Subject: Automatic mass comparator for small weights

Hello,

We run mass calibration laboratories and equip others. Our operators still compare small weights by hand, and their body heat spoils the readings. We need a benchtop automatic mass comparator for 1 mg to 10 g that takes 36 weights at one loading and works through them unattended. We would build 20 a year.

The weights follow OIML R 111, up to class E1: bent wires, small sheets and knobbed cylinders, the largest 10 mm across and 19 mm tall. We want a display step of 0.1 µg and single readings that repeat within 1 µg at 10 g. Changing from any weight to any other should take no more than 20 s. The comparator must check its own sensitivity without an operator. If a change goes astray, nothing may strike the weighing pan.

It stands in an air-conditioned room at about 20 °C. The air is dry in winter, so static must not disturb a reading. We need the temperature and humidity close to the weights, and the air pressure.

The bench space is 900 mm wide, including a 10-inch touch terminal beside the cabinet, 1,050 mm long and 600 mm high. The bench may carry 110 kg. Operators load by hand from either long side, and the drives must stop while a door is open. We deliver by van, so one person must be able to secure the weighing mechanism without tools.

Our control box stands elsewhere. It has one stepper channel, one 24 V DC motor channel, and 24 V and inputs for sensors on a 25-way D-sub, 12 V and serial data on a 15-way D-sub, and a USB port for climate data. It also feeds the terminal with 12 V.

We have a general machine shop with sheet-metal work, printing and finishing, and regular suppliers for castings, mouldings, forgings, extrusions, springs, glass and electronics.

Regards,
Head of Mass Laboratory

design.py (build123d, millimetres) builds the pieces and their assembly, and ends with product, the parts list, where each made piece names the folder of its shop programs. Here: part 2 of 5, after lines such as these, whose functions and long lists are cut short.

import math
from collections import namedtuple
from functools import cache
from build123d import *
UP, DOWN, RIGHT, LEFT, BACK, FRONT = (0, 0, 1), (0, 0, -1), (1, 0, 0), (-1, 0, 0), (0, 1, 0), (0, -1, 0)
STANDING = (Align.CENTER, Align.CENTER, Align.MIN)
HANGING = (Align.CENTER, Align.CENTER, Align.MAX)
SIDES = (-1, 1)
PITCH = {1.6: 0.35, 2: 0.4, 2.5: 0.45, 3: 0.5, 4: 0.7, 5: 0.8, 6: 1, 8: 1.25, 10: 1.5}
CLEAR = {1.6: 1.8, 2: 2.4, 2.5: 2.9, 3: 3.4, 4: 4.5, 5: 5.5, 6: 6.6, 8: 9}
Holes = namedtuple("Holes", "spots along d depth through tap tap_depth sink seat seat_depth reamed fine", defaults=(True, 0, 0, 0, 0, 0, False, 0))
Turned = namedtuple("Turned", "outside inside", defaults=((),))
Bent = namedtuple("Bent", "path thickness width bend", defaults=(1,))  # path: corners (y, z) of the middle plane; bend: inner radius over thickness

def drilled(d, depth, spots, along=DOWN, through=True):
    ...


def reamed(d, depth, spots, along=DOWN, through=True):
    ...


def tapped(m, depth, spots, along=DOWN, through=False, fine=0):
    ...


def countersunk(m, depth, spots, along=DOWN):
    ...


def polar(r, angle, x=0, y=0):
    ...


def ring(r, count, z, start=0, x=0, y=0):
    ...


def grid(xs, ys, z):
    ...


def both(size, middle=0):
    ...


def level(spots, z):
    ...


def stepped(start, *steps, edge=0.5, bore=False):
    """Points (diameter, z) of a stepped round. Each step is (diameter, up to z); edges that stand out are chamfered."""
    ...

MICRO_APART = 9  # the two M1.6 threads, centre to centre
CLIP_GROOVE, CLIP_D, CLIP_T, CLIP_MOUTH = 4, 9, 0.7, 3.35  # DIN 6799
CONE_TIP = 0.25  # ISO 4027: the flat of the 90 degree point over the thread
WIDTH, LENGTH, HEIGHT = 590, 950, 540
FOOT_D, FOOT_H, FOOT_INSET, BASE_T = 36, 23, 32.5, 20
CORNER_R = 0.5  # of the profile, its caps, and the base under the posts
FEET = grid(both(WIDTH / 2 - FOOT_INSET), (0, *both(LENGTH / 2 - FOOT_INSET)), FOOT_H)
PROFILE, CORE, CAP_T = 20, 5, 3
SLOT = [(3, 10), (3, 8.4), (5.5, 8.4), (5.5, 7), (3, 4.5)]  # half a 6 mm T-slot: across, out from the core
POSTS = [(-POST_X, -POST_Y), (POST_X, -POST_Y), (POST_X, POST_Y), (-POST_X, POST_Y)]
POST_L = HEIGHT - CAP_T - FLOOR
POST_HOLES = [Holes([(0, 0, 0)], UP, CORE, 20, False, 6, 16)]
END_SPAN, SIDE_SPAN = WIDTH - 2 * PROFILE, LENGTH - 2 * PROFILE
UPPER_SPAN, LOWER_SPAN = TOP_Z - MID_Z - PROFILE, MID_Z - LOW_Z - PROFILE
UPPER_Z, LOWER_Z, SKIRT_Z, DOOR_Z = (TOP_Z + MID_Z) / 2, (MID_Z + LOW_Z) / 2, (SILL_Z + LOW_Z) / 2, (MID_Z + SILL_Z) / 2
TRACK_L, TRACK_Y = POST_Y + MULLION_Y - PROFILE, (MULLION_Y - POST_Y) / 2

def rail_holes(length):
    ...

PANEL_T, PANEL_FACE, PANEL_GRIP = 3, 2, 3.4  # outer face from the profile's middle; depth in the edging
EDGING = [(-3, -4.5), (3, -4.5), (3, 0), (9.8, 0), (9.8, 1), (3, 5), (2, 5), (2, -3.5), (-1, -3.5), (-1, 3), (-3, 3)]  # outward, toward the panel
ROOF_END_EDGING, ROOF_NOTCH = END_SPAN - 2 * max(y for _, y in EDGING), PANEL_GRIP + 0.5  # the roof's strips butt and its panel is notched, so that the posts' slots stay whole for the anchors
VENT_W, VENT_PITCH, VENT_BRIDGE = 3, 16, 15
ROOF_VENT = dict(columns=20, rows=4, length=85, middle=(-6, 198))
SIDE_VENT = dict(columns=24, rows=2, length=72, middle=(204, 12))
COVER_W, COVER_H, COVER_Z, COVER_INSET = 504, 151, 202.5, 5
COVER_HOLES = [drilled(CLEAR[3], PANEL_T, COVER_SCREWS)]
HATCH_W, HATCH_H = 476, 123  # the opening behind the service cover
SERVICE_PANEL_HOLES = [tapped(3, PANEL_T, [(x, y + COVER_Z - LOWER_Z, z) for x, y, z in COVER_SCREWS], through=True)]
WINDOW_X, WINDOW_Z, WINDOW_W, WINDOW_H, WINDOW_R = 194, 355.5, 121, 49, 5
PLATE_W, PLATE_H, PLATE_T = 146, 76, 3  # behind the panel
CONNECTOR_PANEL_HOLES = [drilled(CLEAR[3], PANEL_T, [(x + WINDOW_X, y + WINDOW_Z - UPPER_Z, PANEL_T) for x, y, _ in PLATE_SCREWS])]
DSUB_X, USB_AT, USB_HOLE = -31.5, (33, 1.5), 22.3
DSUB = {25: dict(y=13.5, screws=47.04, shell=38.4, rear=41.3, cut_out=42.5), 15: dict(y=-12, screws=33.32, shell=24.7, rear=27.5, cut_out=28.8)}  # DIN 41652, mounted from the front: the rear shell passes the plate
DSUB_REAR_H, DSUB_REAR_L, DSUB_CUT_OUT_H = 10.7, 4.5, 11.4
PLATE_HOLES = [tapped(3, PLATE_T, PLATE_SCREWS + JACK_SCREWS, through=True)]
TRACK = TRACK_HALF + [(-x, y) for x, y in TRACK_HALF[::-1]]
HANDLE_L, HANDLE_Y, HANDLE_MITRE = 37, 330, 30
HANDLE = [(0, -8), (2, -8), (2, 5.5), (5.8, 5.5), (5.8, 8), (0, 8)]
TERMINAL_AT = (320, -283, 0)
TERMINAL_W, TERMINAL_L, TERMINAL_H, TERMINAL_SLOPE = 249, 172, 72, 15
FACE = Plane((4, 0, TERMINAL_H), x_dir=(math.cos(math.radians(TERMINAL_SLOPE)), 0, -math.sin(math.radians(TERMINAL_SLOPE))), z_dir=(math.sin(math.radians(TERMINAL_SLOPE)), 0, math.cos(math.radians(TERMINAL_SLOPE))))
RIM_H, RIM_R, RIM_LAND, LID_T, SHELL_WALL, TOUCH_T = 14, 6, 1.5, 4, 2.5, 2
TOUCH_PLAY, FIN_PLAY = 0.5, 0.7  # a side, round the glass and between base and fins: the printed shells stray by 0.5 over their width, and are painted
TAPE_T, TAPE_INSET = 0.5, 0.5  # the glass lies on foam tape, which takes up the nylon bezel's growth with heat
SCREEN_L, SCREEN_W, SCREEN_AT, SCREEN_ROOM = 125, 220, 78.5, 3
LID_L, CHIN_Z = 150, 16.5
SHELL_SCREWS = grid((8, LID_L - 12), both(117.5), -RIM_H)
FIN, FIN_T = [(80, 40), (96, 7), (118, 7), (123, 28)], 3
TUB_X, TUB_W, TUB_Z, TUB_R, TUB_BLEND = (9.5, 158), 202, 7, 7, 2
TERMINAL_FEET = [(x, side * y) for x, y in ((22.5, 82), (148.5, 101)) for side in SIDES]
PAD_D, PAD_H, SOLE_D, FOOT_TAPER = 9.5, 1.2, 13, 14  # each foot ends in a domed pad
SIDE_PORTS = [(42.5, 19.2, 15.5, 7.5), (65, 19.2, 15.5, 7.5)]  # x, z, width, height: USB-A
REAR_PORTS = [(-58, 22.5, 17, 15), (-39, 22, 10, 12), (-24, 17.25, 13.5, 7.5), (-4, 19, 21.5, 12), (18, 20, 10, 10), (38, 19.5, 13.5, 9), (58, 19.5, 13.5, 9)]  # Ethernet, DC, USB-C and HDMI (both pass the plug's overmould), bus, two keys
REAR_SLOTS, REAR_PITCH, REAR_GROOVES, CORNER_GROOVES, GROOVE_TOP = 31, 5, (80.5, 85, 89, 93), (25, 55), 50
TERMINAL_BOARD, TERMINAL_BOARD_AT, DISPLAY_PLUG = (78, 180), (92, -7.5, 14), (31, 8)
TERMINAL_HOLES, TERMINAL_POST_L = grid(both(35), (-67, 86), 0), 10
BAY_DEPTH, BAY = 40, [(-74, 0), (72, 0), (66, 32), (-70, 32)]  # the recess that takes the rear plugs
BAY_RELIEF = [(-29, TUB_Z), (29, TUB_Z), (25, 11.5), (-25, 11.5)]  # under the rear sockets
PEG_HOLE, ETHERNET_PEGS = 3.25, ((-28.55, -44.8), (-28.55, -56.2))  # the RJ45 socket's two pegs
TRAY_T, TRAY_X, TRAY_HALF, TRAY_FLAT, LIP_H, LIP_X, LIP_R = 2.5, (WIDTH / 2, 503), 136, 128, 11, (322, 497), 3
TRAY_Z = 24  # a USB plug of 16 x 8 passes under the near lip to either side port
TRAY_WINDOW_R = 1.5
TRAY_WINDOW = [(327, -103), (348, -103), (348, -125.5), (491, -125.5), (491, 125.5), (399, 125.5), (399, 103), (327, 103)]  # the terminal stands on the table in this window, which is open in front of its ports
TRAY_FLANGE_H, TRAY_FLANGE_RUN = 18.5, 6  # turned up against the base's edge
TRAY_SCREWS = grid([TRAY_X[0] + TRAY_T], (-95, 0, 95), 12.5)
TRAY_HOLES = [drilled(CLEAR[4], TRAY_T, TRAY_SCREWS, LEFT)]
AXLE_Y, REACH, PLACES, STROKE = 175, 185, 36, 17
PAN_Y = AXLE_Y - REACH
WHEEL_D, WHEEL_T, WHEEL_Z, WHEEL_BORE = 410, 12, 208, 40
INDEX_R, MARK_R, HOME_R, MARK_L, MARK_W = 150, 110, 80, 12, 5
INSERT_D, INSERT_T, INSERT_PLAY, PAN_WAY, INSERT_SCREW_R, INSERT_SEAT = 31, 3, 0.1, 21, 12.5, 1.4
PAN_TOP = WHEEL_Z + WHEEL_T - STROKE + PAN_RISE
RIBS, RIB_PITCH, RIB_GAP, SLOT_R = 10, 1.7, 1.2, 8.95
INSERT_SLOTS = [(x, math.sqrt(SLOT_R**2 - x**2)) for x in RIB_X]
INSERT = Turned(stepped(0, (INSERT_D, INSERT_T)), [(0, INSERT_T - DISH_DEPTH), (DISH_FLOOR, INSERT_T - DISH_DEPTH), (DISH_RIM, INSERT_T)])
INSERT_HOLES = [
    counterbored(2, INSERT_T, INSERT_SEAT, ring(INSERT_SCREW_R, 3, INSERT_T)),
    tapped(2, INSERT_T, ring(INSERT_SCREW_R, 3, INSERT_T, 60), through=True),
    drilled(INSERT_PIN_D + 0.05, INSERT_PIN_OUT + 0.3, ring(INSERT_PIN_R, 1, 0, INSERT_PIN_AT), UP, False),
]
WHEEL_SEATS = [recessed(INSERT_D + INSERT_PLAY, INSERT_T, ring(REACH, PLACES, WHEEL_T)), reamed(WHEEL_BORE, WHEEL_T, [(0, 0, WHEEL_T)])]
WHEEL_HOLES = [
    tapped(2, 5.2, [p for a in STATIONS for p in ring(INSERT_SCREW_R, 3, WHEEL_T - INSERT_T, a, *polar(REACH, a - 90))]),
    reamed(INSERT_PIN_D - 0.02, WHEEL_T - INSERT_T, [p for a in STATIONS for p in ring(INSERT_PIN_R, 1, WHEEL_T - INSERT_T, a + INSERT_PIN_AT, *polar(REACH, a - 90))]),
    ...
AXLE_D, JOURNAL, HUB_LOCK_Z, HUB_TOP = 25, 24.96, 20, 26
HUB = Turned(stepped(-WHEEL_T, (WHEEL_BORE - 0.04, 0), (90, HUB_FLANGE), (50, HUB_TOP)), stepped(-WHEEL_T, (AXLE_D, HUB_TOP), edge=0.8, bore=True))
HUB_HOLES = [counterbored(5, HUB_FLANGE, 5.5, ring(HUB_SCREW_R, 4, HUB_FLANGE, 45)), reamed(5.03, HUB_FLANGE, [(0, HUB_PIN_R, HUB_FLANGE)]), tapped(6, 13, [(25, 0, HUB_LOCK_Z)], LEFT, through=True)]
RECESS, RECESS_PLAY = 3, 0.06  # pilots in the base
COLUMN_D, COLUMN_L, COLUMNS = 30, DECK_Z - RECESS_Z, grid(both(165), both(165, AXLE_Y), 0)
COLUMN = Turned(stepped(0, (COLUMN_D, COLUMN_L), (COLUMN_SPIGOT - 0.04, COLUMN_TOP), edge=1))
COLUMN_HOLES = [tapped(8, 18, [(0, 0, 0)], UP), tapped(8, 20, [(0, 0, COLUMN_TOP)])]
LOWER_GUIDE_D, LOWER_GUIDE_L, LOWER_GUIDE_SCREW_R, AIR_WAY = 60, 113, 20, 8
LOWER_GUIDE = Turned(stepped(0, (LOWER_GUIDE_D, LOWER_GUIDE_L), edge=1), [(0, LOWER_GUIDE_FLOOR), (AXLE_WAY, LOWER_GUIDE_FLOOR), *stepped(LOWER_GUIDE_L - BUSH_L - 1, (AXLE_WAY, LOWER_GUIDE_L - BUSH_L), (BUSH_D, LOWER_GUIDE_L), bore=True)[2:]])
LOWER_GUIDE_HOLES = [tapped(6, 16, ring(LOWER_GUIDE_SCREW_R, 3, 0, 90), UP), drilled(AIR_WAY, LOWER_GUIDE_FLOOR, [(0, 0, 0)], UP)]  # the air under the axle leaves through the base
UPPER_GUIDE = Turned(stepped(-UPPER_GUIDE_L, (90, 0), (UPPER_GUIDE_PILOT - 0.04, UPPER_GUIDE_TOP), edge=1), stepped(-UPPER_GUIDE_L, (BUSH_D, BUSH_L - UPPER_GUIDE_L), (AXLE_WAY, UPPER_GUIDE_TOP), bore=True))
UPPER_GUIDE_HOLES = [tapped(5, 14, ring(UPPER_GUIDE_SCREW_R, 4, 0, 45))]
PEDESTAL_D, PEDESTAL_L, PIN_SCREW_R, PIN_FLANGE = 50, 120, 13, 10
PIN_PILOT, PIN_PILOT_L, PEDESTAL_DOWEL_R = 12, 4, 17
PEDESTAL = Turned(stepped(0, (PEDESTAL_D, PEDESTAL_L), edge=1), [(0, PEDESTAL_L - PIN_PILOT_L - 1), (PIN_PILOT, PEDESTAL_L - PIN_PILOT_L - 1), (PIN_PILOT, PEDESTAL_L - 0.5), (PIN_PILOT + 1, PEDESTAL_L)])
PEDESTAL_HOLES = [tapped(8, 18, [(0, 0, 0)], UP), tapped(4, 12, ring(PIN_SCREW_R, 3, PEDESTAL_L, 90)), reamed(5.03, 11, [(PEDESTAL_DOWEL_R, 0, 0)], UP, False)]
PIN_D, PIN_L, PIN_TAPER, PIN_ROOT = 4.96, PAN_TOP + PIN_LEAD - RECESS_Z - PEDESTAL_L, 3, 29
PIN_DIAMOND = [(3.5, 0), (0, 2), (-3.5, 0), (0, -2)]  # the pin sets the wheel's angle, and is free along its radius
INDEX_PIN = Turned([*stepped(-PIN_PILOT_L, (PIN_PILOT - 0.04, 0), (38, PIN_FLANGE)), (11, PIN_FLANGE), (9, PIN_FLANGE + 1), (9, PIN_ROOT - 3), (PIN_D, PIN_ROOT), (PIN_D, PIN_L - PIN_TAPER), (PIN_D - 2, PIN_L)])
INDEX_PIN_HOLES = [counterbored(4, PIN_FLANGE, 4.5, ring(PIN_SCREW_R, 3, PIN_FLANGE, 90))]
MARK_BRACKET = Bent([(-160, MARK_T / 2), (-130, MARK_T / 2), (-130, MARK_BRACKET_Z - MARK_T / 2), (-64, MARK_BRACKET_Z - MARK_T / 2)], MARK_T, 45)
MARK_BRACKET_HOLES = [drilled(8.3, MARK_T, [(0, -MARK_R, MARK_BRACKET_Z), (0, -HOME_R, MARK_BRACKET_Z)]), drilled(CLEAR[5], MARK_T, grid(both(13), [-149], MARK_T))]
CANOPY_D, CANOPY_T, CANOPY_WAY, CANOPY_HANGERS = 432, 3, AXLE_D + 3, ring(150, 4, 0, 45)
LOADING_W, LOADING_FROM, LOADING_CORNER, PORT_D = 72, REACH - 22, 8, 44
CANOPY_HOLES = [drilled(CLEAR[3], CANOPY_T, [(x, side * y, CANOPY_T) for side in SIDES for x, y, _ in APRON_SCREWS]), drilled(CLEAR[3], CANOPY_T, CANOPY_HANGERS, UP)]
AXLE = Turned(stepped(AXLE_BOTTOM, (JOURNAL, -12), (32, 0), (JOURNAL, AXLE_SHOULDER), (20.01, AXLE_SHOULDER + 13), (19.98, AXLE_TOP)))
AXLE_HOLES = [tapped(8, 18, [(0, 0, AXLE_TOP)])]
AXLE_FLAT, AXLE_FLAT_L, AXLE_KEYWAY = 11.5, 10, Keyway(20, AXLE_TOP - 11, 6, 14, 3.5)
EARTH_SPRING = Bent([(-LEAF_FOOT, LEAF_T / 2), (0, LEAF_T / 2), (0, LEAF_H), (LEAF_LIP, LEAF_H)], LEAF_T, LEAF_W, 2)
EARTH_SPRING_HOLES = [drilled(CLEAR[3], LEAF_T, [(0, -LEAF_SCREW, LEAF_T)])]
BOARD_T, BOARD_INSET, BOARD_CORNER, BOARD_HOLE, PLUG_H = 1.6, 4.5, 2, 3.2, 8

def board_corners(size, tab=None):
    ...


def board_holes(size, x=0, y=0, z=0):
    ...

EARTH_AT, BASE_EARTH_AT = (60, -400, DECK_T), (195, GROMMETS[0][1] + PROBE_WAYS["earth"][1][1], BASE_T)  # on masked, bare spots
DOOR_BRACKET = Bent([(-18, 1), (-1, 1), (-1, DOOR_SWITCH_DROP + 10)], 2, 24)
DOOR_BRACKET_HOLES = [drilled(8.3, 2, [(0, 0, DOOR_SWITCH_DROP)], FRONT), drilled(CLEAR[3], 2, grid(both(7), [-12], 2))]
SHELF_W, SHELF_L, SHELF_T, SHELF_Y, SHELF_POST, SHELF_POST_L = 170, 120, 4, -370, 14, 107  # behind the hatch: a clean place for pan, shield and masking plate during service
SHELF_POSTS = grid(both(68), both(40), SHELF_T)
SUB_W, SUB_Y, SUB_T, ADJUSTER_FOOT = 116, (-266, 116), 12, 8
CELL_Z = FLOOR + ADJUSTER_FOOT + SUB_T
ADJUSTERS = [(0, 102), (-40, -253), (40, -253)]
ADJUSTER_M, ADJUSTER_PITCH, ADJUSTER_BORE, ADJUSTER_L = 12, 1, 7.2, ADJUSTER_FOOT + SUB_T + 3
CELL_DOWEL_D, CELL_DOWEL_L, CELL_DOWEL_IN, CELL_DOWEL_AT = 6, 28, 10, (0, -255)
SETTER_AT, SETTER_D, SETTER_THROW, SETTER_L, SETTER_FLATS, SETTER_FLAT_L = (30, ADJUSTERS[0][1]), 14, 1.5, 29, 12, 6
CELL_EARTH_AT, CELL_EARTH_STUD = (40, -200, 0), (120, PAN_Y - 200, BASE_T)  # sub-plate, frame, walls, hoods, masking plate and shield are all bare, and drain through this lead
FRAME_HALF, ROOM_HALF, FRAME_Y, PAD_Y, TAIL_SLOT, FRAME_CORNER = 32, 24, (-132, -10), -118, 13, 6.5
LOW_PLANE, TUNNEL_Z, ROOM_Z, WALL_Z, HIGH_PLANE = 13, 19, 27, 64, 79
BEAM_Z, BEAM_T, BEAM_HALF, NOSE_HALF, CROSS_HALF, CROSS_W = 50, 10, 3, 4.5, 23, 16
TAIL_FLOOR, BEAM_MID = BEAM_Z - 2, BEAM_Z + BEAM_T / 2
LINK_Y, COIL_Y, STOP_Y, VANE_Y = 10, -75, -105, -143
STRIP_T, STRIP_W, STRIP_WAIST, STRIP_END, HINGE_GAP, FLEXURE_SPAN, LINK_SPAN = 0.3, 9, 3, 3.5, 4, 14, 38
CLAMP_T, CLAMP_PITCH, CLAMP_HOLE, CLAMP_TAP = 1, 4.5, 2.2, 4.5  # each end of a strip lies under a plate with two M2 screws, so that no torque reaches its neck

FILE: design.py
LINK_WAIST = (LINK_SPAN - FLEXURE_SPAN) / 2
HINGE_Z = BEAM_MID - FLEXURE_SPAN / 2  # the pivot's necks and the link's upper one lie level, so that a side pull of the link has no arm
BEAM_PIVOT, CROSS_CLAMP_Z = (0, FRAME_Y[1], HINGE_Z), BEAM_MID - FLEXURE_SPAN
CROSS_Y, CROSS_Z = (FRAME_Y[1] - CROSS_W, FRAME_Y[1]), (ROOM_Z + 2, HINGE_Z - HINGE_GAP / 2)
LOAD_HALF, LOAD_DEPTH, LUG_Z = 14, 6, (LOW_PLANE, HINGE_Z - 2 * LINK_WAIST - HINGE_GAP / 2)  # like every seat, the lug ends 0.5 short of its neck
FRONT_HINGE, REAR_HINGE = -LOAD_DEPTH - HINGE_GAP / 2, PAD_Y + HINGE_GAP / 2
FRONT_X, REAR_X, PIVOT_X = both(9.5), both(18), both(18.5)
FRONT_SCREWS, REAR_SCREWS, PIVOT_SCREWS, LINK_SCREWS = ([x for middle in xs for x in both(CLAMP_PITCH / 2, middle)] for xs in (FRONT_X, REAR_X, PIVOT_X, [0]))
GUIDE_T, GUIDE_BAR = 3, 9
GUIDE_Y = (REAR_HINGE + HINGE_GAP / 2, FRONT_HINGE - HINGE_GAP / 2)
GUIDE_HOLES = [tapped(2, GUIDE_T, grid(FRONT_SCREWS, [FRONT_HINGE - FLEXURE_SPAN / 2], GUIDE_T) + grid(REAR_SCREWS, [REAR_HINGE + FLEXURE_SPAN / 2], GUIDE_T), through=True)]
WALL_X = (FRAME_HALF + ROOM_HALF) / 2
LEG_SCREWS, BRIDGE_SCREWS, FINDER_SCREWS = grid(both(WALL_X), (-20, -122), 0), grid(both(WALL_X), [-15], WALL_Z), [(x, FRAME_Y[0], BEAM_MID) for x in both(13)]

# Six cone-point screws face seats in the beam and the load post. Run in, they hold both while the strips are clamped. The maker then backs
# them off by their gap against a dial gauge and locks them for good: they stop an overload or a jolt from any side before a neck yields, at 0.23.
LIMIT_L, LIMIT_SEAT, BEAM_LIMIT_Y, POST_LIMIT_Z, LIMIT_GAP = 25, 3.4, -20, (24, 58), 0.1
LIMIT_OUT = LIMIT_L - (LIMIT_SEAT - 4 * CONE_TIP) / 2  # of a seated screw, from the seat's face
STOP_PLATE_T, STOP_PLATE_L, STOP_PLATE_H, STOP_SCREW_Z = FRAME_HALF - ROOM_HALF, LOAD_DEPTH - FRAME_Y[1], 45, (34, 48)
STOP_PLATE_Z = sum(POST_LIMIT_Z) / 2
STOP_PLATE_HOLES = [
    drilled(CLEAR[3], STOP_PLATE_L, [(LOAD_DEPTH, z - STOP_PLATE_Z, STOP_PLATE_T / 2) for z in STOP_SCREW_Z], LEFT),
    tapped(4, STOP_PLATE_T, [(0, z - STOP_PLATE_Z, STOP_PLATE_T) for z in POST_LIMIT_Z], through=True),
]


def limit_seats(half, y, heights):
    return [Holes([(side * half, y, z) for z in heights], (-side, 0, 0), 1.5, 2, False, sink=LIMIT_SEAT) for side in SIDES]


# Corner load: each upper rear flexure stands on an arm that is slit free of the frame up to a web.
# A differential screw, M4 x 0.5 in the arm and M2.5 in a nut below, moves that flexure 0.02 a turn, for three turns each way.
# The nut hangs free while the screw goes in, and is clamped to the frame afterwards, with the arm unbent. A spring of 13 N takes up the threads' play.
SLIT_W, SLIT_Z, WEB_X, WEB_T, TRIM_PITCH = 4, 70.5, 10.5, 0.6, 0.5
SLIT = [(FRAME_HALF + SLIT_W, SLIT_Z), (WEB_X, SLIT_Z), (WEB_X, HIGH_PLANE - WEB_T - SLIT_W / 2)]  # middle line: x, z
TRIM_Y = (FRAME_Y[0] + PAD_Y) / 2
TRIM_AT = grid(both(WALL_X), [TRIM_Y], HIGH_PLANE)
TRIM_WIRE, TRIM_SPRING_D, TRIM_COILS, TRIM_SPRING_L, TRIM_SPRING_FREE = 0.8, 6.3, 4, 8, 10.5
TRIM_NUT_W, TRIM_NUT_L, TRIM_NUT_TAP, TRIM_CLAMP_UP, TRIM_ENGAGED = 8, 18, 9, 4, 6
TRIM_NUT_TOP = SLIT_Z + SLIT_W / 2 - TRIM_SPRING_L
TRIM_NUT_Z, TRIM_TIP_Z = TRIM_NUT_TOP - TRIM_NUT_L, TRIM_NUT_TOP - TRIM_ENGAGED
TRIM_NUT_HOLES = [tapped(2.5, TRIM_NUT_TAP, [(0, 0, TRIM_NUT_L)]), drilled(4, TRIM_NUT_W, [(0, -TRIM_NUT_W / 2, TRIM_CLAMP_UP)], BACK)]  # it floats round its M3 screw by more than a pitch
TRIM_POCKET_X, TRIM_POCKET_Y, TRIM_POCKET_Z = WALL_X - (TRIM_NUT_W + SLIT_W) / 2, TRIM_Y + TRIM_NUT_W / 2, TRIM_NUT_Z - 3
TRIM_THREADS = [(2.5, PITCH[2.5], 0, 9), (4, TRIM_PITCH, 10.5, 23)]  # diameter, pitch, from, to
TRIM_SCREW = Turned(stepped(0, (2.5, TRIM_THREADS[0][3]), (1.9, TRIM_THREADS[1][2]), (4, TRIM_THREADS[1][3]), (3.3, 24.5), (7, 28.5), edge=0.3))
TRIM_SCREW_HOLES = [drilled(2, 7, [(3.5, 0, 26.5)], LEFT)]  # for a tommy bar
CELL_FRAME_HOLES = [
    tapped(2, CLAMP_TAP, grid(REAR_SCREWS, [REAR_HINGE - FLEXURE_SPAN / 2], HIGH_PLANE)),
    tapped(3, 9, BRIDGE_SCREWS),
    tapped(2, CLAMP_TAP, grid(REAR_SCREWS, [REAR_HINGE - FLEXURE_SPAN / 2], LOW_PLANE), UP),
    tapped(4, 10, LEG_SCREWS, UP),
    countersunk(4, ROOM_Z - TUNNEL_Z, [(0, COIL_Y, TUNNEL_Z)], UP),
    tapped(3, 8, FINDER_SCREWS, BACK),
    reamed(3.98, FRAME_HALF - ROOM_HALF, [(FRAME_HALF, STOP_Y, BEAM_MID)], LEFT),
    tapped(3, 10, [(x, FRAME_Y[1], z) for x in both(WALL_X) for z in STOP_SCREW_Z], FRONT),
    *[tapped(4, FRAME_HALF - ROOM_HALF, [(side * FRAME_HALF, BEAM_LIMIT_Y, CROSS_CLAMP_Z)], (-side, 0, 0), True) for side in SIDES],
    tapped(3, 10, grid(both(WALL_X), [TRIM_POCKET_Y], TRIM_NUT_Z + TRIM_CLAMP_UP), BACK),
]
TRIM_HOLES = [tapped(4, HIGH_PLANE - SLIT_Z - SLIT_W / 2, TRIM_AT, through=True, fine=TRIM_PITCH)]
BRIDGE_T, BRIDGE_W, BRIDGE_ARCH, BRIDGE_FOOT = 8, 10, 12, HINGE_Z + HINGE_GAP / 2  # its legs reach down beside the beam's nose
BRIDGE_Y = (FRAME_Y[1] - BRIDGE_W, FRAME_Y[1])
BRIDGE_HOLES = [countersunk(3, BRIDGE_T, level(BRIDGE_SCREWS, WALL_Z + BRIDGE_T)), tapped(2, CLAMP_TAP, [(x, FRAME_Y[1], BEAM_MID) for x in PIVOT_SCREWS], FRONT)]
BEAM_HALF_OUTLINE = [(NOSE_HALF, LINK_Y), (NOSE_HALF, -35), (BEAM_HALF, -45), (BEAM_HALF, FRAME_Y[0] + 4), (1, FRAME_Y[0]), (1, VANE_Y)]
BEAM_OUTLINE = BEAM_HALF_OUTLINE + [(-x, y) for x, y in BEAM_HALF_OUTLINE[::-1]]
MAST_Y, MAST_L, POISE_D, POISE_T, POISE_Z = -31, 50, 9, 4, 85  # two nuts, jammed on a stud, bring the beam's centre of gravity up to its pivot, so that tilt isn't read as mass
POISE = Turned(stepped(0, (POISE_D, POISE_T), edge=0.3))
POISE_HOLES = [tapped(3, POISE_T, [(0, 0, POISE_T)], through=True)]
BEAM_HOLES = [
    tapped(3, BEAM_T, grid([0], (COIL_Y, MAST_Y), BEAM_Z + BEAM_T), through=True),
    tapped(2, CLAMP_TAP, [(x, FRAME_Y[1], CROSS_CLAMP_Z) for x in PIVOT_SCREWS] + [(x, LINK_Y, BEAM_MID) for x in LINK_SCREWS], FRONT),
    drilled(5.7, 2 * BEAM_HALF, [(BEAM_HALF, STOP_Y, BEAM_MID)], LEFT),
    drilled(1.5, 2, [(1, VANE_Y + 4, BEAM_MID)], LEFT),
    *limit_seats(CROSS_HALF, BEAM_LIMIT_Y, [CROSS_CLAMP_Z]),
]
LOAD_WINDOW = (12, 18)
SPIGOT_D, SPIGOT_L, STEM_LOCK_Z, STEM_FLAT, STEM_FLAT_L = 5, 8, 75.5, 1.9, 5  # the set screw on the stem's flat turns the pan's ribs true
TARE_W, TARE_H, TARE_T, TARE_Z, TARE_SCREW = 46, 10, 8, 68, 9  # tips the empty balance toward the pan by 5 g, so the coil always pulls down
LOCK_EYE, LOCK_LEAD_IN = 3, 7
TARE_HOLES = [countersunk(3, TARE_T, grid(both(TARE_SCREW), [0], TARE_T)), Holes([(0, 0, TARE_T)], DOWN, LOCK_EYE, TARE_T, sink=LOCK_LEAD_IN)]
LOAD_POST_HOLES = [
    tapped(2, CLAMP_TAP, grid(FRONT_SCREWS, [FRONT_HINGE + FLEXURE_SPAN / 2], HIGH_PLANE)),
    reamed(SPIGOT_D, SPIGOT_L + 1, [(0, 0, HIGH_PLANE)], through=False),
    tapped(3, 4, [(0, LOAD_DEPTH, STEM_LOCK_Z)], FRONT, True),
    tapped(3, 2 * LOAD_DEPTH, [(x, LOAD_DEPTH, TARE_Z) for x in both(TARE_SCREW)], FRONT, True),
    tapped(2, CLAMP_TAP, grid(FRONT_SCREWS, [FRONT_HINGE + FLEXURE_SPAN / 2], LOW_PLANE), UP),
    tapped(2, CLAMP_TAP, [(x, LINK_Y, BEAM_MID - LINK_SPAN) for x in LINK_SCREWS], FRONT),
    *limit_seats(LOAD_HALF, 0, POST_LIMIT_Z),
]
MAGNET_D, MAGNET_T, CUP_FLOOR, POLE_T = 22, 6, 6, 6
CUP_H = CUP_FLOOR + MAGNET_T + POLE_T
MAGNET_SEAT, MAGNET_RIM = MAGNET_D + 0.1, 0.6  # a seat in the cup centres the magnet, and one in the pole piece centres that
CUP = Turned(stepped(0, (40, CUP_H)), [(0, CUP_FLOOR), (MAGNET_SEAT, CUP_FLOOR), (MAGNET_SEAT, CUP_FLOOR + MAGNET_RIM), (32, CUP_FLOOR + MAGNET_RIM), (32, CUP_H - 0.5), (33, CUP_H)])
CUP_HOLES = [tapped(4, CUP_FLOOR, [(0, 0, 0)], UP, True)]
POLE = Turned(stepped(-MAGNET_RIM, (24, POLE_T), edge=0.3), [(MAGNET_SEAT + 0.4, -MAGNET_RIM), (MAGNET_SEAT, 0.2 - MAGNET_RIM), (MAGNET_SEAT, 0), (0, 0)])
FORMER_H, FORMER_D, FORMER_TOP = 13, 27, 3
FORMER = Turned(stepped(0, (FORMER_D, FORMER_H), edge=0.2), [(25.2, 0), (25.2, FORMER_H - FORMER_TOP), (0, FORMER_H - FORMER_TOP)])
FORMER_HOLES = [countersunk(3, FORMER_TOP, [(0, 0, FORMER_H - FORMER_TOP)], UP)]
PAN_D, PAN_BOSS, PAN_DISC, PAN_RIB_H, PAN_RIB_D, PAN_SOCKET, KEY_PIN = 20, 8, 2, 5, 17.2, 7, 2
PAN_H = PAN_BOSS + PAN_DISC + PAN_RIB_H
PAN_Z = PAN_TOP - PAN_H - CELL_Z
PAN = Turned([(7.4, 0), (8, 0.3), (8, PAN_BOSS), (PAN_D, PAN_BOSS), (PAN_D, PAN_BOSS + PAN_DISC), (PAN_RIB_D, PAN_BOSS + PAN_DISC), (PAN_RIB_D, PAN_H)], [(4.6, 0), (4, 0.3), (4, PAN_SOCKET), (0, PAN_SOCKET)])
PAN_KEYWAY = (KEY_PIN + 0.06, 3.5)  # width, depth
STEM_COLLAR, STEM_TOP = 15, PAN_Z + PAN_SOCKET - HIGH_PLANE
STEM_D, STEM_SEAT = 5, 3.96
STEM_TIP = [(STEM_D, STEM_TOP - PAN_SOCKET - 2), (STEM_SEAT, STEM_TOP - PAN_SOCKET - 1), (STEM_SEAT, STEM_TOP - 0.4), (STEM_SEAT - 0.8, STEM_TOP)]
STEM = Turned([*stepped(-SPIGOT_L, (SPIGOT_D - 0.04, 0), (7, STEM_COLLAR - 2), (11, STEM_COLLAR), edge=0.4), (STEM_D, STEM_COLLAR), *STEM_TIP])
STEM_HOLES = [drilled(KEY_PIN - 0.02, 4, [(STEM_SEAT / 2, 0, STEM_TOP - PAN_SOCKET + 2)], LEFT)._replace(reamed=True)]
RING_D, RING_T, RING_EDGE, RING_LIFT = 20, 4.8, 1, 1.5
RING_Z = HIGH_PLANE + STEM_COLLAR + RING_LIFT
RING = Turned(stepped(0, (RING_D, RING_T), edge=RING_EDGE), stepped(0, (7, RING_T), edge=0.3, bore=True))
LIFTER_T, LIFTER_W, LIFTER_PIVOT, EYE_D, EYE_WAY, EYE_SEAT = 8, 9.8, 56, 26, 17, 2  # the eye's cone centres the ring at each lift
LIFTER_Z = RING_Z + EYE_SEAT - LIFTER_T
LIFTER_AXIS = LIFTER_Z + LIFTER_T / 2
LIFTER_HOLES = [Holes([(0, 0, LIFTER_T)], DOWN, EYE_WAY, LIFTER_T, sink=RING_D + 2 * (EYE_SEAT - RING_EDGE)), reamed(4.03, LIFTER_W, [(LIFTER_W / 2, LIFTER_PIVOT, LIFTER_T / 2)], LEFT)]
TAPPET_Y, TAPPET_D, TAPPET_W, TAPPET_THROW = LIFTER_PIVOT / 2, 13, 6, 1
TAPPET_Z = LIFTER_Z - TAPPET_D / 2 - TAPPET_THROW
TAPPET = Turned(stepped(0, (TAPPET_D, TAPPET_W), edge=0.3))
TAPPET_HOLES = [reamed(3.02, TAPPET_W, [(0, -TAPPET_THROW, TAPPET_W)]), tapped(2.5, 5.5, [(0, -TAPPET_D / 2, TAPPET_W / 2)], BACK, True)]
STAND_X, STAND_T, STAND_Y, STAND_H, STAND_WALL = 5, 8, (17, 63), 99, 1.5
STAND_SCREWS = grid([STAND_X + STAND_T / 2], (27, 53), 0)
MICRO_SCREWS = [(STAND_X, y, TAPPET_Z) for y in both(MICRO_APART / 2, TAPPET_Y)]
STAND_POCKET, SMALL_CORNER = (16, 14), 3.2
STAND_HOLES = [drilled(4.2, STAND_WALL, [(STAND_X, TAPPET_Y, TAPPET_Z)], RIGHT), drilled(CLEAR[1.6], STAND_WALL, MICRO_SCREWS, RIGHT), tapped(3, STAND_T, [(STAND_X, LIFTER_PIVOT, LIFTER_AXIS)], RIGHT, True), tapped(4, 10, STAND_SCREWS, UP)]
WALL_W, WALL_T, WALL_H, WALL_Y, WALL_SCREW, WALL_CORNER, CABLE_WAY_Z = 110, 8, 105, (-164, 70), 35, 3, 14
WALL_HOLES = [tapped(4, 10, [(x, 0, WALL_T / 2) for x in both(WALL_SCREW)], BACK), tapped(3, 8, [(x, WALL_H, WALL_T / 2) for x in both(WALL_SCREW)], FRONT)]

LOCK_M, LOCK_TRAVEL, LOCK_Z, LOCK_KNOB_D, LOCK_BOSS, LOCK_KNOB_H = 6, 8, TARE_Z - 1.5, 24, 5, 10
LOCK_CLIP_Z = -LOCK_TRAVEL - WALL_T
LOCK_END, LOCK_RELIEF = LOCK_CLIP_Z - 3, 2
LOCK_WIRE_D, LOCK_WIRE_L, LOCK_WIRE_IN, LOCK_WIRE_POINT = 2.5, 60, 13, 0.8
LOCK_SCREW = Turned(stepped(LOCK_END, (LOCK_M, -LOCK_RELIEF), (4.6, 0), (12, LOCK_BOSS), (LOCK_KNOB_D, LOCK_KNOB_H), edge=0.6))
LOCK_GROOVE = (LOCK_CLIP_Z - CLIP_T - 0.05, LOCK_CLIP_Z)
LOCK_SCREW_HOLES = [reamed(LOCK_WIRE_D - 0.02, LOCK_WIRE_IN, [(0, 0, LOCK_END)], UP, False)]
FRONT_WALL_HOLES = [*WALL_HOLES, tapped(LOCK_M, WALL_T, [(0, LOCK_Z, WALL_T)], through=True)]
SEAM = 0.2  # hood, masking plate and shield are each split at the stem, and come away sideways under the raised wheel
HOOD_T, HOOD_WAY = 1.5, 14.3
HOOD_TOP, HOOD_HALF = WALL_H + HOOD_T, WALL_W / 2 + 0.3 + HOOD_T / 2
HOOD_PATH = [(-HOOD_HALF, 0), (-HOOD_HALF, WALL_H + HOOD_T / 2), (HOOD_HALF, WALL_H + HOOD_T / 2), (HOOD_HALF, 0)]
HOOD_Y = [(y + side * (WALL_T + SEAM) / 2) / 2 for side, y in zip(SIDES, WALL_Y)]
REAR_HOOD, FRONT_HOOD = (
    (Bent(HOOD_PATH, HOOD_T, 2 * abs(middle) - SEAM), [drilled(CLEAR[3], HOOD_T, grid([y - middle], both(WALL_SCREW), HOOD_TOP))], (HOOD_WAY, (-middle, 0, HOOD_TOP)))
    for y, middle in zip(WALL_Y, HOOD_Y)
)
MASK_T = 3
MASK = Turned(stepped(-2, (14, 0), (70, MASK_T), (23.8, MASK_T + 2), edge=0.4), stepped(-2, (7, MASK_T + 2), edge=0.3, bore=True))
SHIELD_H = WHEEL_Z - STROKE - 2 - CELL_Z - HOOD_TOP - MASK_T
SHIELD = Turned(stepped(0, (30, SHIELD_H)), stepped(0, (24, SHIELD_H), bore=True))
SUB_PLATE_DOWEL = reamed(CELL_DOWEL_D + 0.03, SUB_T, [(*CELL_DOWEL_AT, -SUB_T)], UP)
SUB_PLATE_HOLES = [
    tapped(ADJUSTER_M, SUB_T, level(ADJUSTERS, 0), through=True, fine=ADJUSTER_PITCH),
    tapped(4, SUB_T, [CELL_EARTH_AT], through=True),
    countersunk(4, SUB_T, level(LEG_SCREWS + STAND_SCREWS + grid(both(WALL_SCREW), WALL_Y, 0), -SUB_T), UP),
]

# ---------------------------------------------------------------- base
RECESSES = [reamed(d + RECESS_PLAY, RECESS, level(spots, BASE_T), through=False) for d, spots in ((COLUMN_D, COLUMNS), (LOWER_GUIDE_D, [(0, AXLE_Y)]), (PEDESTAL_D, [(0, AXLE_Y + INDEX_R)]))]
BASE_DOWELS = [reamed(CELL_DOWEL_D - 0.02, CELL_DOWEL_IN, [(CELL_DOWEL_AT[0], PAN_Y + CELL_DOWEL_AT[1], BASE_T)], through=False), reamed(4.98, 10, [(PEDESTAL_DOWEL_R, AXLE_Y + INDEX_R, BASE_T - RECESS)], through=False)]
MARK_FOOT_SCREWS = [(-y, AXLE_Y + x, BASE_T) for x, y, _ in MARK_BRACKET_HOLES[1].spots]
PILLAR_SCREWS = [*COLUMNS, (0, AXLE_Y + INDEX_R, 0)]
LOWER_GUIDE_SCREWS = ring(LOWER_GUIDE_SCREW_R, 3, 0, 90, 0, AXLE_Y)
SHELF_FOOT_SCREWS = [(x, SHELF_Y + y, 0) for x, y, _ in SHELF_POSTS]
BASE_HOLES = [
    tapped(10, BASE_T, level(FEET, 0), UP, True),
    countersunk(8, BASE_T, PILLAR_SCREWS, UP),
    countersunk(6, BASE_T, level(POSTS, 0) + LOWER_GUIDE_SCREWS, UP),
    countersunk(5, BASE_T, SHELF_FOOT_SCREWS, UP),
    tapped(4, 10, [(TRAY_X[0], TERMINAL_AT[1] + y, TRAY_Z - FOOT_H + z) for _, y, z in TRAY_SCREWS], LEFT),
    tapped(4, 14, [(x, PAN_Y + y, BASE_T) for x, y in ADJUSTERS]),
    tapped(5, 10, MARK_FOOT_SCREWS),
    tapped(5, 12, [(SETTER_AT[0], PAN_Y + SETTER_AT[1] - SETTER_THROW, BASE_T)]),
    tapped(4, 10, [BASE_EARTH_AT, CELL_EARTH_STUD]),
    drilled(AIR_WAY, BASE_T - RECESS, [(0, AXLE_Y, 0)], UP),
]


# ================================================================ features
def cut_holes(groups):
    for h in groups:
        with Locations(*[Plane(p, z_dir=-Vector(h.along)).location for p in h.spots]):
            if h.tap and not h.through:
                Cylinder(h.d / 2, h.depth, align=HANGING, mode=Mode.SUBTRACT)
            Cylinder((h.tap or h.d) / 2, h.tap_depth or h.depth, align=HANGING, mode=Mode.SUBTRACT)
            if h.sink:
                Cone(h.d / 2 - 0.1, h.sink / 2, (h.sink - h.d) / 2 + 0.1, align=HANGING, mode=Mode.SUBTRACT)
            if h.seat:
                Cylinder(h.seat / 2, h.seat_depth, align=HANGING, mode=Mode.SUBTRACT)


def block(x, y, z, mode=Mode.ADD):
    with Locations((x[0], y[0], z[0])):
        Box(x[1] - x[0], y[1] - y[0], z[1] - z[0], align=(Align.MIN,) * 3, mode=mode)


def outline(points, radius=0):
    with BuildSketch(mode=Mode.PRIVATE) as shape:
        turning = sum(a[0] * b[1] - a[1] * b[0] for a, b in zip(points, [*points[1:], points[0]]))
        Polygon(*(points if turning > 0 else points[::-1]), align=None)
        if radius:
            fillet(shape.vertices(), radius)
    return shape.sketch


def half_section(shape):
    """The section of a turned piece on one side of its axis."""
    low, high = shape.outside[0][1], shape.outside[-1][1]
    inside = list(shape.inside) or [(0, low), (0, high)]
    inside = [(0, low)] * (inside[0][1] > low) + inside + [(0, high)] * (inside[-1][1] < high)
    return Plane.XZ * outline([(d / 2, z) for d, z in [*shape.outside, *inside[::-1]]])


def turned(shape, holes=()):
    with BuildPart() as part:
        revolve(half_section(shape), Axis.Z)
        cut_holes(holes)
    return part.part


def bent(shape, holes=(), window=None):
    """A strip along x, bent square at each corner of its path."""
    with BuildPart() as part:
        with BuildSketch(Plane.YZ):
            with BuildLine():
                FilletPolyline(*shape.path, radius=(shape.bend + 0.5) * shape.thickness)
            trace(line_width=shape.thickness)
        extrude(amount=shape.width / 2, both=True)
        if window:
            cut_holes([drilled(window[0], shape.thickness, [window[1]], holes[0].along)])
        cut_holes(holes)
    return part.part


def lip_section(plane, run, height, thickness):
    """A flat run that is bent up; the plane's origin lies under the lip's outer face, and its x points outward."""
    with BuildSketch(mode=Mode.PRIVATE) as shape:
        with BuildLine():
            FilletPolyline((-run, thickness / 2), (-thickness / 2, thickness / 2), (-thickness / 2, height), radius=1.5 * thickness)
        trace(line_width=thickness)
    return plane * shape.sketch


def outward(x, y, way):
    return Plane((x, y, 0), x_dir=way, z_dir=Vector(way).cross(Vector(UP)))


def prism(section, length, holes=()):
    with BuildPart() as part:
        extrude(section, length, dir=UP)
        cut_holes(holes)
    return part.part


# ================================================================ cabinet
def make_base():
    with BuildPart() as base:
        with BuildSketch():
            RectangleRounded(WIDTH, LENGTH, CORNER_R)
        extrude(amount=BASE_T)
        cut_holes(RECESSES + BASE_DOWELS + BASE_HOLES)
    return base.part


def profile_section(corner):
    """20 x 20 with two T-slots, side by side or opposite; the faces that show are closed."""
    with BuildSketch() as section:
        RectangleRounded(PROFILE, PROFILE, CORNER_R)
        Circle(CORE / 2, mode=Mode.SUBTRACT)
        for turn in (90, 180) if corner else (0, 180):
            add(outline(SLOT + [(-x, y) for x, y in SLOT[::-1]]), rotation=turn, mode=Mode.SUBTRACT)
    return section.sketch


def make_post():
    return prism(profile_section(True), POST_L, POST_HOLES)


@cache
def make_rail(length, corner=False):
    section = profile_section(corner)
    with BuildPart() as rail:
        extrude(section, length / 2, dir=UP, both=True)
        cut_holes(rail_holes(length))
    return rail.part


@cache
def make_edging(length):
    with BuildPart() as strip:
        extrude(outline(EDGING), length / 2 + 10, dir=UP, both=True)
        for end in SIDES:
            split(bisect_by=Plane((0, 0, end * length / 2), z_dir=(0, 1, end)), keep=Keep.BOTTOM)
    return strip.part


def make_roof_edging(length):
    with BuildPart() as strip:
        extrude(outline(EDGING), length / 2, dir=UP, both=True)
    return strip.part


def vent_slots(columns, rows, length, middle):
    """Middles of the slots: full columns, with staggered ones between them."""
    return [(middle[0] + (c - columns + 1) * VENT_PITCH / 2, middle[1] + (r - (rows - 1 - c % 2) / 2) * (length + VENT_BRIDGE)) for c in range(2 * columns - 1) for r in range(rows - c % 2)]


@cache
def make_panel(width, height):
    with BuildPart() as panel:
        Box(width + 2 * PANEL_GRIP, height + 2 * PANEL_GRIP, PANEL_T, align=STANDING)
    return panel.part


def vented_panel(width, height, vent, notch=0):
    with BuildPart() as panel:
        with BuildSketch() as shape:
            Rectangle(width + 2 * PANEL_GRIP, height + 2 * PANEL_GRIP)
            if notch:
                with Locations(*shape.vertices()):
                    Rectangle(2 * notch, 2 * notch, mode=Mode.SUBTRACT)
            with Locations(*vent_slots(**vent)):
                SlotOverall(vent["length"], VENT_W, rotation=90, mode=Mode.SUBTRACT)
        extrude(amount=PANEL_T)
    return panel.part

def make_roof_panel():
    return vented_panel(END_SPAN, SIDE_SPAN, ROOF_VENT, ROOF_NOTCH)


def make_side_panel():
    return vented_panel(SIDE_SPAN, UPPER_SPAN, SIDE_VENT)


def windowed_panel(height, middle, size, holes):
    with BuildPart() as panel:
        with BuildSketch():
            Rectangle(END_SPAN + 2 * PANEL_GRIP, height + 2 * PANEL_GRIP)
            with Locations(middle):
                RectangleRounded(*size, WINDOW_R, mode=Mode.SUBTRACT)
        extrude(amount=PANEL_T)
        cut_holes(holes)
    return panel.part


def make_connector_panel():
    return windowed_panel(UPPER_SPAN, (WINDOW_X, WINDOW_Z - UPPER_Z), (WINDOW_W, WINDOW_H), CONNECTOR_PANEL_HOLES)


def make_service_panel():
    return windowed_panel(LOWER_SPAN, (0, COVER_Z - LOWER_Z), (HATCH_W, HATCH_H), SERVICE_PANEL_HOLES)


def make_service_cover():
    with BuildPart() as cover:
        with BuildSketch():
            RectangleRounded(COVER_W, COVER_H, 1)
        extrude(amount=PANEL_T)
        cut_holes(COVER_HOLES)
    return cover.part


def make_connector_plate():
    with BuildPart() as plate:
        with BuildSketch():
            RectangleRounded(PLATE_W, PLATE_H, 3)
            for socket in DSUB.values():
                with Locations((DSUB_X, socket["y"])):
                    RectangleRounded(socket["cut_out"], DSUB_CUT_OUT_H, 1, mode=Mode.SUBTRACT)
            with Locations(USB_AT):
                Circle(USB_HOLE / 2, mode=Mode.SUBTRACT)
        extrude(amount=PLATE_T)
        cut_holes(PLATE_HOLES)
    return plate.part


def make_door_track():
    return prism(outline(TRACK), TRACK_L)


def make_door_handle():
    lean = math.tan(math.radians(HANDLE_MITRE))
    with BuildPart() as handle:
        extrude(outline(HANDLE), HANDLE_L, dir=UP)
        for z, end in ((0, -1), (HANDLE_L, 1)):
            split(bisect_by=Plane((0, 0, z), z_dir=(lean, 0, end)), keep=Keep.BOTTOM)
    return handle.part


def make_door_bracket():
    return bent(DOOR_BRACKET, DOOR_BRACKET_HOLES)


def make_earth_spring():
    return bent(EARTH_SPRING, EARTH_SPRING_HOLES)


# ================================================================ terminal
def make_tray():
    with BuildPart() as tray:
        block((TRAY_X[0] + TRAY_FLANGE_RUN, LIP_X[1]), both(TRAY_FLAT), (0, TRAY_T))
        for side in SIDES:
            extrude(lip_section(outward(sum(LIP_X) / 2, side * TRAY_HALF, (0, side, 0)), TRAY_HALF - TRAY_FLAT, LIP_H, TRAY_T), (LIP_X[1] - LIP_X[0]) / 2, both=True)
        extrude(lip_section(outward(TRAY_X[1], 0, RIGHT), TRAY_X[1] - LIP_X[1], LIP_H, TRAY_T), TRAY_FLAT, both=True)
        extrude(lip_section(outward(TRAY_X[0], 0, LEFT), TRAY_FLANGE_RUN, TRAY_FLANGE_H, TRAY_T), TRAY_FLAT, both=True)
        fillet([e for e in tray.edges() if e.length < 2 * TRAY_T and e.center().Z > LIP_H - 0.1], LIP_R)
        extrude(outline(TRAY_WINDOW, TRAY_WINDOW_R), TRAY_T, dir=UP, mode=Mode.SUBTRACT)
        cut_holes(TRAY_HOLES)
    return tray.part


def face_sketch(depth, inset, radius, length=TERMINAL_L):
    with BuildSketch(mode=Mode.PRIVATE) as shape:
        with Locations((length / 2, 0)):
            RectangleRounded(length - 2 * inset, TERMINAL_W - 2 * inset, radius)
    return FACE.offset(-depth) * shape.sketch


def make_terminal_bezel():
    with BuildPart() as bezel:
        extrude(face_sketch(0, 0, RIM_R), -RIM_H)
        extrude(face_sketch(0, RIM_LAND, RIM_R - RIM_LAND), -TOUCH_T - TAPE_T, mode=Mode.SUBTRACT)
        extrude(face_sketch(TOUCH_T + SHELL_WALL, SHELL_WALL, RIM_R - SHELL_WALL, LID_L), -RIM_H, mode=Mode.SUBTRACT)
        with BuildSketch(FACE):  # opening for the display
            with Locations((SCREEN_AT, 0)):
                RectangleRounded(SCREEN_L + 2 * SCREEN_ROOM, SCREEN_W + 2 * SCREEN_ROOM, 2)
        extrude(amount=-RIM_H, mode=Mode.SUBTRACT)
        with BuildSketch(FACE.offset(-RIM_H)):  # screw bosses
            with Locations(*[p[:2] for p in SHELL_SCREWS]):
                Circle(4.8)
        extrude(amount=RIM_H - TOUCH_T - SHELL_WALL)
        cut_holes([drilled(2.3, 9.5, [FACE.from_local_coords(p) for p in SHELL_SCREWS], FACE.z_dir, False)])
        split(bisect_by=Plane.XY.offset(CHIN_Z), keep=Keep.TOP)
        for side in SIDES:
            extrude(Plane.XZ.offset(side * TERMINAL_W / 2) * outline(FIN), FIN_T, dir=(0, side, 0))
    return bezel.part


def make_terminal_base():
    under = FACE.offset(-RIM_H - LID_T / 2)
    with BuildPart() as base:
        with BuildSketch(Plane.XY.offset(TUB_Z)):
            with Locations((sum(TUB_X) / 2, 0)):
                RectangleRounded(TUB_X[1] - TUB_X[0], TUB_W, TUB_R)
        extrude(amount=TERMINAL_H)
        fillet(base.edges().group_by(Axis.Z)[0], TUB_BLEND)
        dome = (PAD_D**2 / 4 + PAD_H**2) / (2 * PAD_H)
        for x, y in TERMINAL_FEET:
            tall = (TUB_Z if x < TUB_X[1] / 2 else CHIN_Z + LID_T) - PAD_H
            with Locations((x, y, PAD_H)):
                Cone(SOLE_D / 2, SOLE_D / 2 + tall * math.tan(math.radians(FOOT_TAPER)), tall, align=STANDING)
            with BuildSketch(Plane.XZ.offset(-y).shift_origin((x, y, 0))):
                with Locations((0, dome)):
                    Circle(dome)
                Rectangle(PAD_D, PAD_H, align=(Align.MIN, Align.MIN), mode=Mode.INTERSECT)
            revolve(axis=Axis((x, y, 0), UP))
        (x0, z0), (x1, z1) = FIN[:2]
        extrude(Plane.XZ * outline([(x0 - 4.3, z0), (x1 - 4.3, z1), (x1 - 0.3, z1), (x0 - 0.3, z0)]), TERMINAL_W / 2 - 0.5, dir=BACK, both=True)  # webs behind the fins
        split(bisect_by=under, keep=Keep.BOTTOM)
        extrude(face_sketch(RIM_H, 0.5, RIM_R - 0.5, LID_L), -LID_T)
        for side in SIDES:  # room for the fins
            extrude(Plane.XZ.offset(side * TERMINAL_W / 2) * outline([(x + math.copysign(0.3, x - 100), z) for x, z in FIN]), FIN_T + FIN_PLAY, dir=(0, side, 0), mode=Mode.SUBTRACT)
        with BuildSketch(Plane.XY.offset(TUB_Z + SHELL_WALL)):
            with Locations((TUB_X[0] + SHELL_WALL, 0)):
                RectangleRounded(126, TUB_W - 2 * SHELL_WALL, TUB_R - SHELL_WALL, align=(Align.MIN, Align.CENTER))
        extrude(amount=TERMINAL_H, mode=Mode.SUBTRACT)
        rear = Plane.YZ.offset(TUB_X[0])
        with BuildSketch(rear):
            offset(outline(BAY, 4), SHELL_WALL, kind=Kind.INTERSECTION)
            Rectangle(TUB_W, 2 * TUB_Z, mode=Mode.SUBTRACT)
        extrude(amount=BAY_DEPTH + SHELL_WALL)
        extrude(rear * outline(BAY, 4), BAY_DEPTH, dir=RIGHT, mode=Mode.SUBTRACT)
        extrude(rear.offset(BAY_DEPTH) * outline(BAY_RELIEF), 1, dir=RIGHT, mode=Mode.SUBTRACT)
        posts = [tuple(Vector(TERMINAL_BOARD_AT) + hole) for hole in TERMINAL_HOLES]
        with Locations(*posts):
            Cylinder(3.5, TERMINAL_POST_L, align=HANGING)
        cut_holes([drilled(2.3, TERMINAL_POST_L - 1.4, posts, through=False), Holes([FACE.from_local_coords((x, y, z - LID_T)) for x, y, z in SHELL_SCREWS], FACE.z_dir, 3.3, LID_T, seat=6.2, seat_depth=2)])
        with BuildSketch(Plane.XZ.offset(TUB_W / 2)):
            for x, z, w, h in SIDE_PORTS:
                with Locations((x, z)):
                    RectangleRounded(w, h, 1)
            with Locations((24, 17.5)):  # lock slot
                RectangleRounded(7, 3.5, 1)
            with Locations(((SIDE_PORTS[0][0] + SIDE_PORTS[1][0]) / 2, 20)):  # microphone
                with GridLocations(1, 2, 1, 4):
                    Circle(0.5)
        extrude(amount=-SHELL_WALL, mode=Mode.SUBTRACT)
        for side in SIDES:  # relief along the lower edge of each side
            extrude(Plane.XZ.offset(side * TUB_W / 2) * outline([(48, TUB_Z), (90, TUB_Z), (86, 13.5), (54, 13.5)]), 1, dir=(0, side, 0), mode=Mode.SUBTRACT)
        with BuildSketch(*[Plane.XZ.offset(side * (TUB_W - SHELL_WALL) / 2) for side in SIDES]):  # slanted vents in both sides
            for k in range(9):
                with Locations((28 + 5.5 * k, 37 - 0.75 * k)):
                    SlotOverall(15 - 1.1 * k, 2, rotation=115)
        extrude(amount=SHELL_WALL / 2, both=True, mode=Mode.SUBTRACT)
        with BuildSketch(rear.offset(BAY_DEPTH)):
            for y, z, w, h in REAR_PORTS:
                with Locations((y, z)):
                    Circle(w / 2) if w == h else RectangleRounded(w, h, 1)
        extrude(amount=SHELL_WALL, mode=Mode.SUBTRACT)
        with BuildSketch(rear):
            with Locations((0, GROOVE_TOP - 7)):  # rear vents
                with GridLocations(REAR_PITCH, 1, REAR_SLOTS, 1):
                    SlotOverall(15, 2, rotation=90)
        extrude(amount=SHELL_WALL, mode=Mode.SUBTRACT)
        grooves = [((TUB_X[0], y), 12) for y in REAR_GROOVES] + [(polar(TUB_R, 180 - a, TUB_X[0] + TUB_R, TUB_W / 2 - TUB_R), 16) for a in CORNER_GROOVES]
        for (x, y), z in grooves:  # the vents go on as grooves beside the recess and round the corners
            with Locations(*[(x, side * y, z) for side in SIDES]):
                Cylinder(1, GROOVE_TOP - z, align=STANDING, mode=Mode.SUBTRACT)
        with BuildSketch(FACE.offset(-RIM_H)):  # notch for prising the shells apart
            with Locations((0, 32)):
                Rectangle(4, 8)
        extrude(amount=-LID_T, mode=Mode.SUBTRACT)
        with BuildSketch(FACE.offset(-RIM_H - LID_T)):  # recess of the reset key
            with Locations((58, -110)):
                SlotOverall(7, 4, rotation=90)
        extrude(amount=1, mode=Mode.SUBTRACT)
        with BuildSketch(FACE.offset(-RIM_H)):  # speaker grilles
            with Locations(*[(30 + 4 * k, side * 111) for k in range(5) for side in SIDES]):
                SlotOverall(14, 2, rotation=90)
        extrude(amount=-LID_T, mode=Mode.SUBTRACT)
    return base.part


@cache
def make_board(size, holes=(), tab=None, pegs=()):
    with BuildPart() as board:
        with BuildSketch():
            add(outline(board_corners(size, tab), BOARD_CORNER))
            with Locations(*(holes or board_holes(size))):
                Circle(BOARD_HOLE / 2, mode=Mode.SUBTRACT)
            for peg in pegs:
                with Locations(peg):
                    Circle(PEG_HOLE / 2, mode=Mode.SUBTRACT)
        extrude(amount=BOARD_T)
    return board.part


# ================================================================ wheel and its guides
def make_wheel():
    with BuildPart() as wheel:
        with BuildSketch():
            Circle(WHEEL_D / 2)
            with PolarLocations(REACH, PLACES):
                Circle(PAN_WAY / 2, mode=Mode.SUBTRACT)
            with PolarLocations(MARK_R, PLACES):
                SlotOverall(MARK_L, MARK_W, mode=Mode.SUBTRACT)
        extrude(amount=WHEEL_T)
        cut_holes(WHEEL_SEATS + WHEEL_HOLES)
    return wheel.part


def make_insert():
    with BuildPart() as insert:
        revolve(half_section(INSERT), Axis.Z)
        with BuildSketch():
            for x, half in INSERT_SLOTS:
                with Locations((x, 0)):
                    SlotCenterToCenter(2 * half, RIB_GAP, rotation=90)
        extrude(amount=INSERT_T, mode=Mode.SUBTRACT)
        cut_holes(INSERT_HOLES)
    return insert.part


def key_seat(way):
    return Plane((way.shaft / 2 - way.depth, 0, way.z), x_dir=UP, z_dir=RIGHT).location


def cut_keyway(way):
    with Locations(key_seat(way)):
        add(make_key(way.width, way.length), mode=Mode.SUBTRACT)


def make_axle():
    with BuildPart() as axle:
        revolve(half_section(AXLE), Axis.Z)
        with Locations((AXLE_FLAT, 0, WHEEL_T + HUB_LOCK_Z)):
            Box(AXLE_D, AXLE_D, AXLE_FLAT_L, align=(Align.MIN, Align.CENTER, Align.CENTER), mode=Mode.SUBTRACT)
        cut_keyway(AXLE_KEYWAY)
        cut_holes(AXLE_HOLES)
    return axle.part


def make_hub():
    return turned(HUB, HUB_HOLES)


def make_lower_guide():
    return turned(LOWER_GUIDE, LOWER_GUIDE_HOLES)


def make_upper_guide():
    return turned(UPPER_GUIDE, UPPER_GUIDE_HOLES)


def make_column():
    return turned(COLUMN, COLUMN_HOLES)


def make_pedestal():
    return turned(PEDESTAL, PEDESTAL_HOLES)


def make_index_pin():
    with BuildPart() as pin:
        revolve(half_section(INDEX_PIN), Axis.Z)
        with BuildSketch(Plane.XY.offset(PIN_ROOT + 1)):
            Circle(PIN_D)
            add(outline(PIN_DIAMOND), mode=Mode.SUBTRACT)
        extrude(amount=PIN_L, mode=Mode.SUBTRACT)
        cut_holes(INDEX_PIN_HOLES)
    return pin.part


def make_mark_bracket():
    return bent(MARK_BRACKET, MARK_BRACKET_HOLES)


def make_magazine_lid():
    with BuildPart() as lid:
        with BuildSketch():
            Circle(CANOPY_D / 2)
            Circle(CANOPY_WAY / 2, mode=Mode.SUBTRACT)
            with PolarLocations(LOADING_FROM, 2):
                RectangleRounded(LOADING_W, LOADING_W, LOADING_CORNER, align=(Align.MIN, Align.CENTER), mode=Mode.SUBTRACT)
            with Locations((0, -REACH)):
                Circle(PORT_D / 2, mode=Mode.SUBTRACT)
        extrude(amount=CANOPY_T)
        cut_holes(CANOPY_HOLES)
    return lid.part
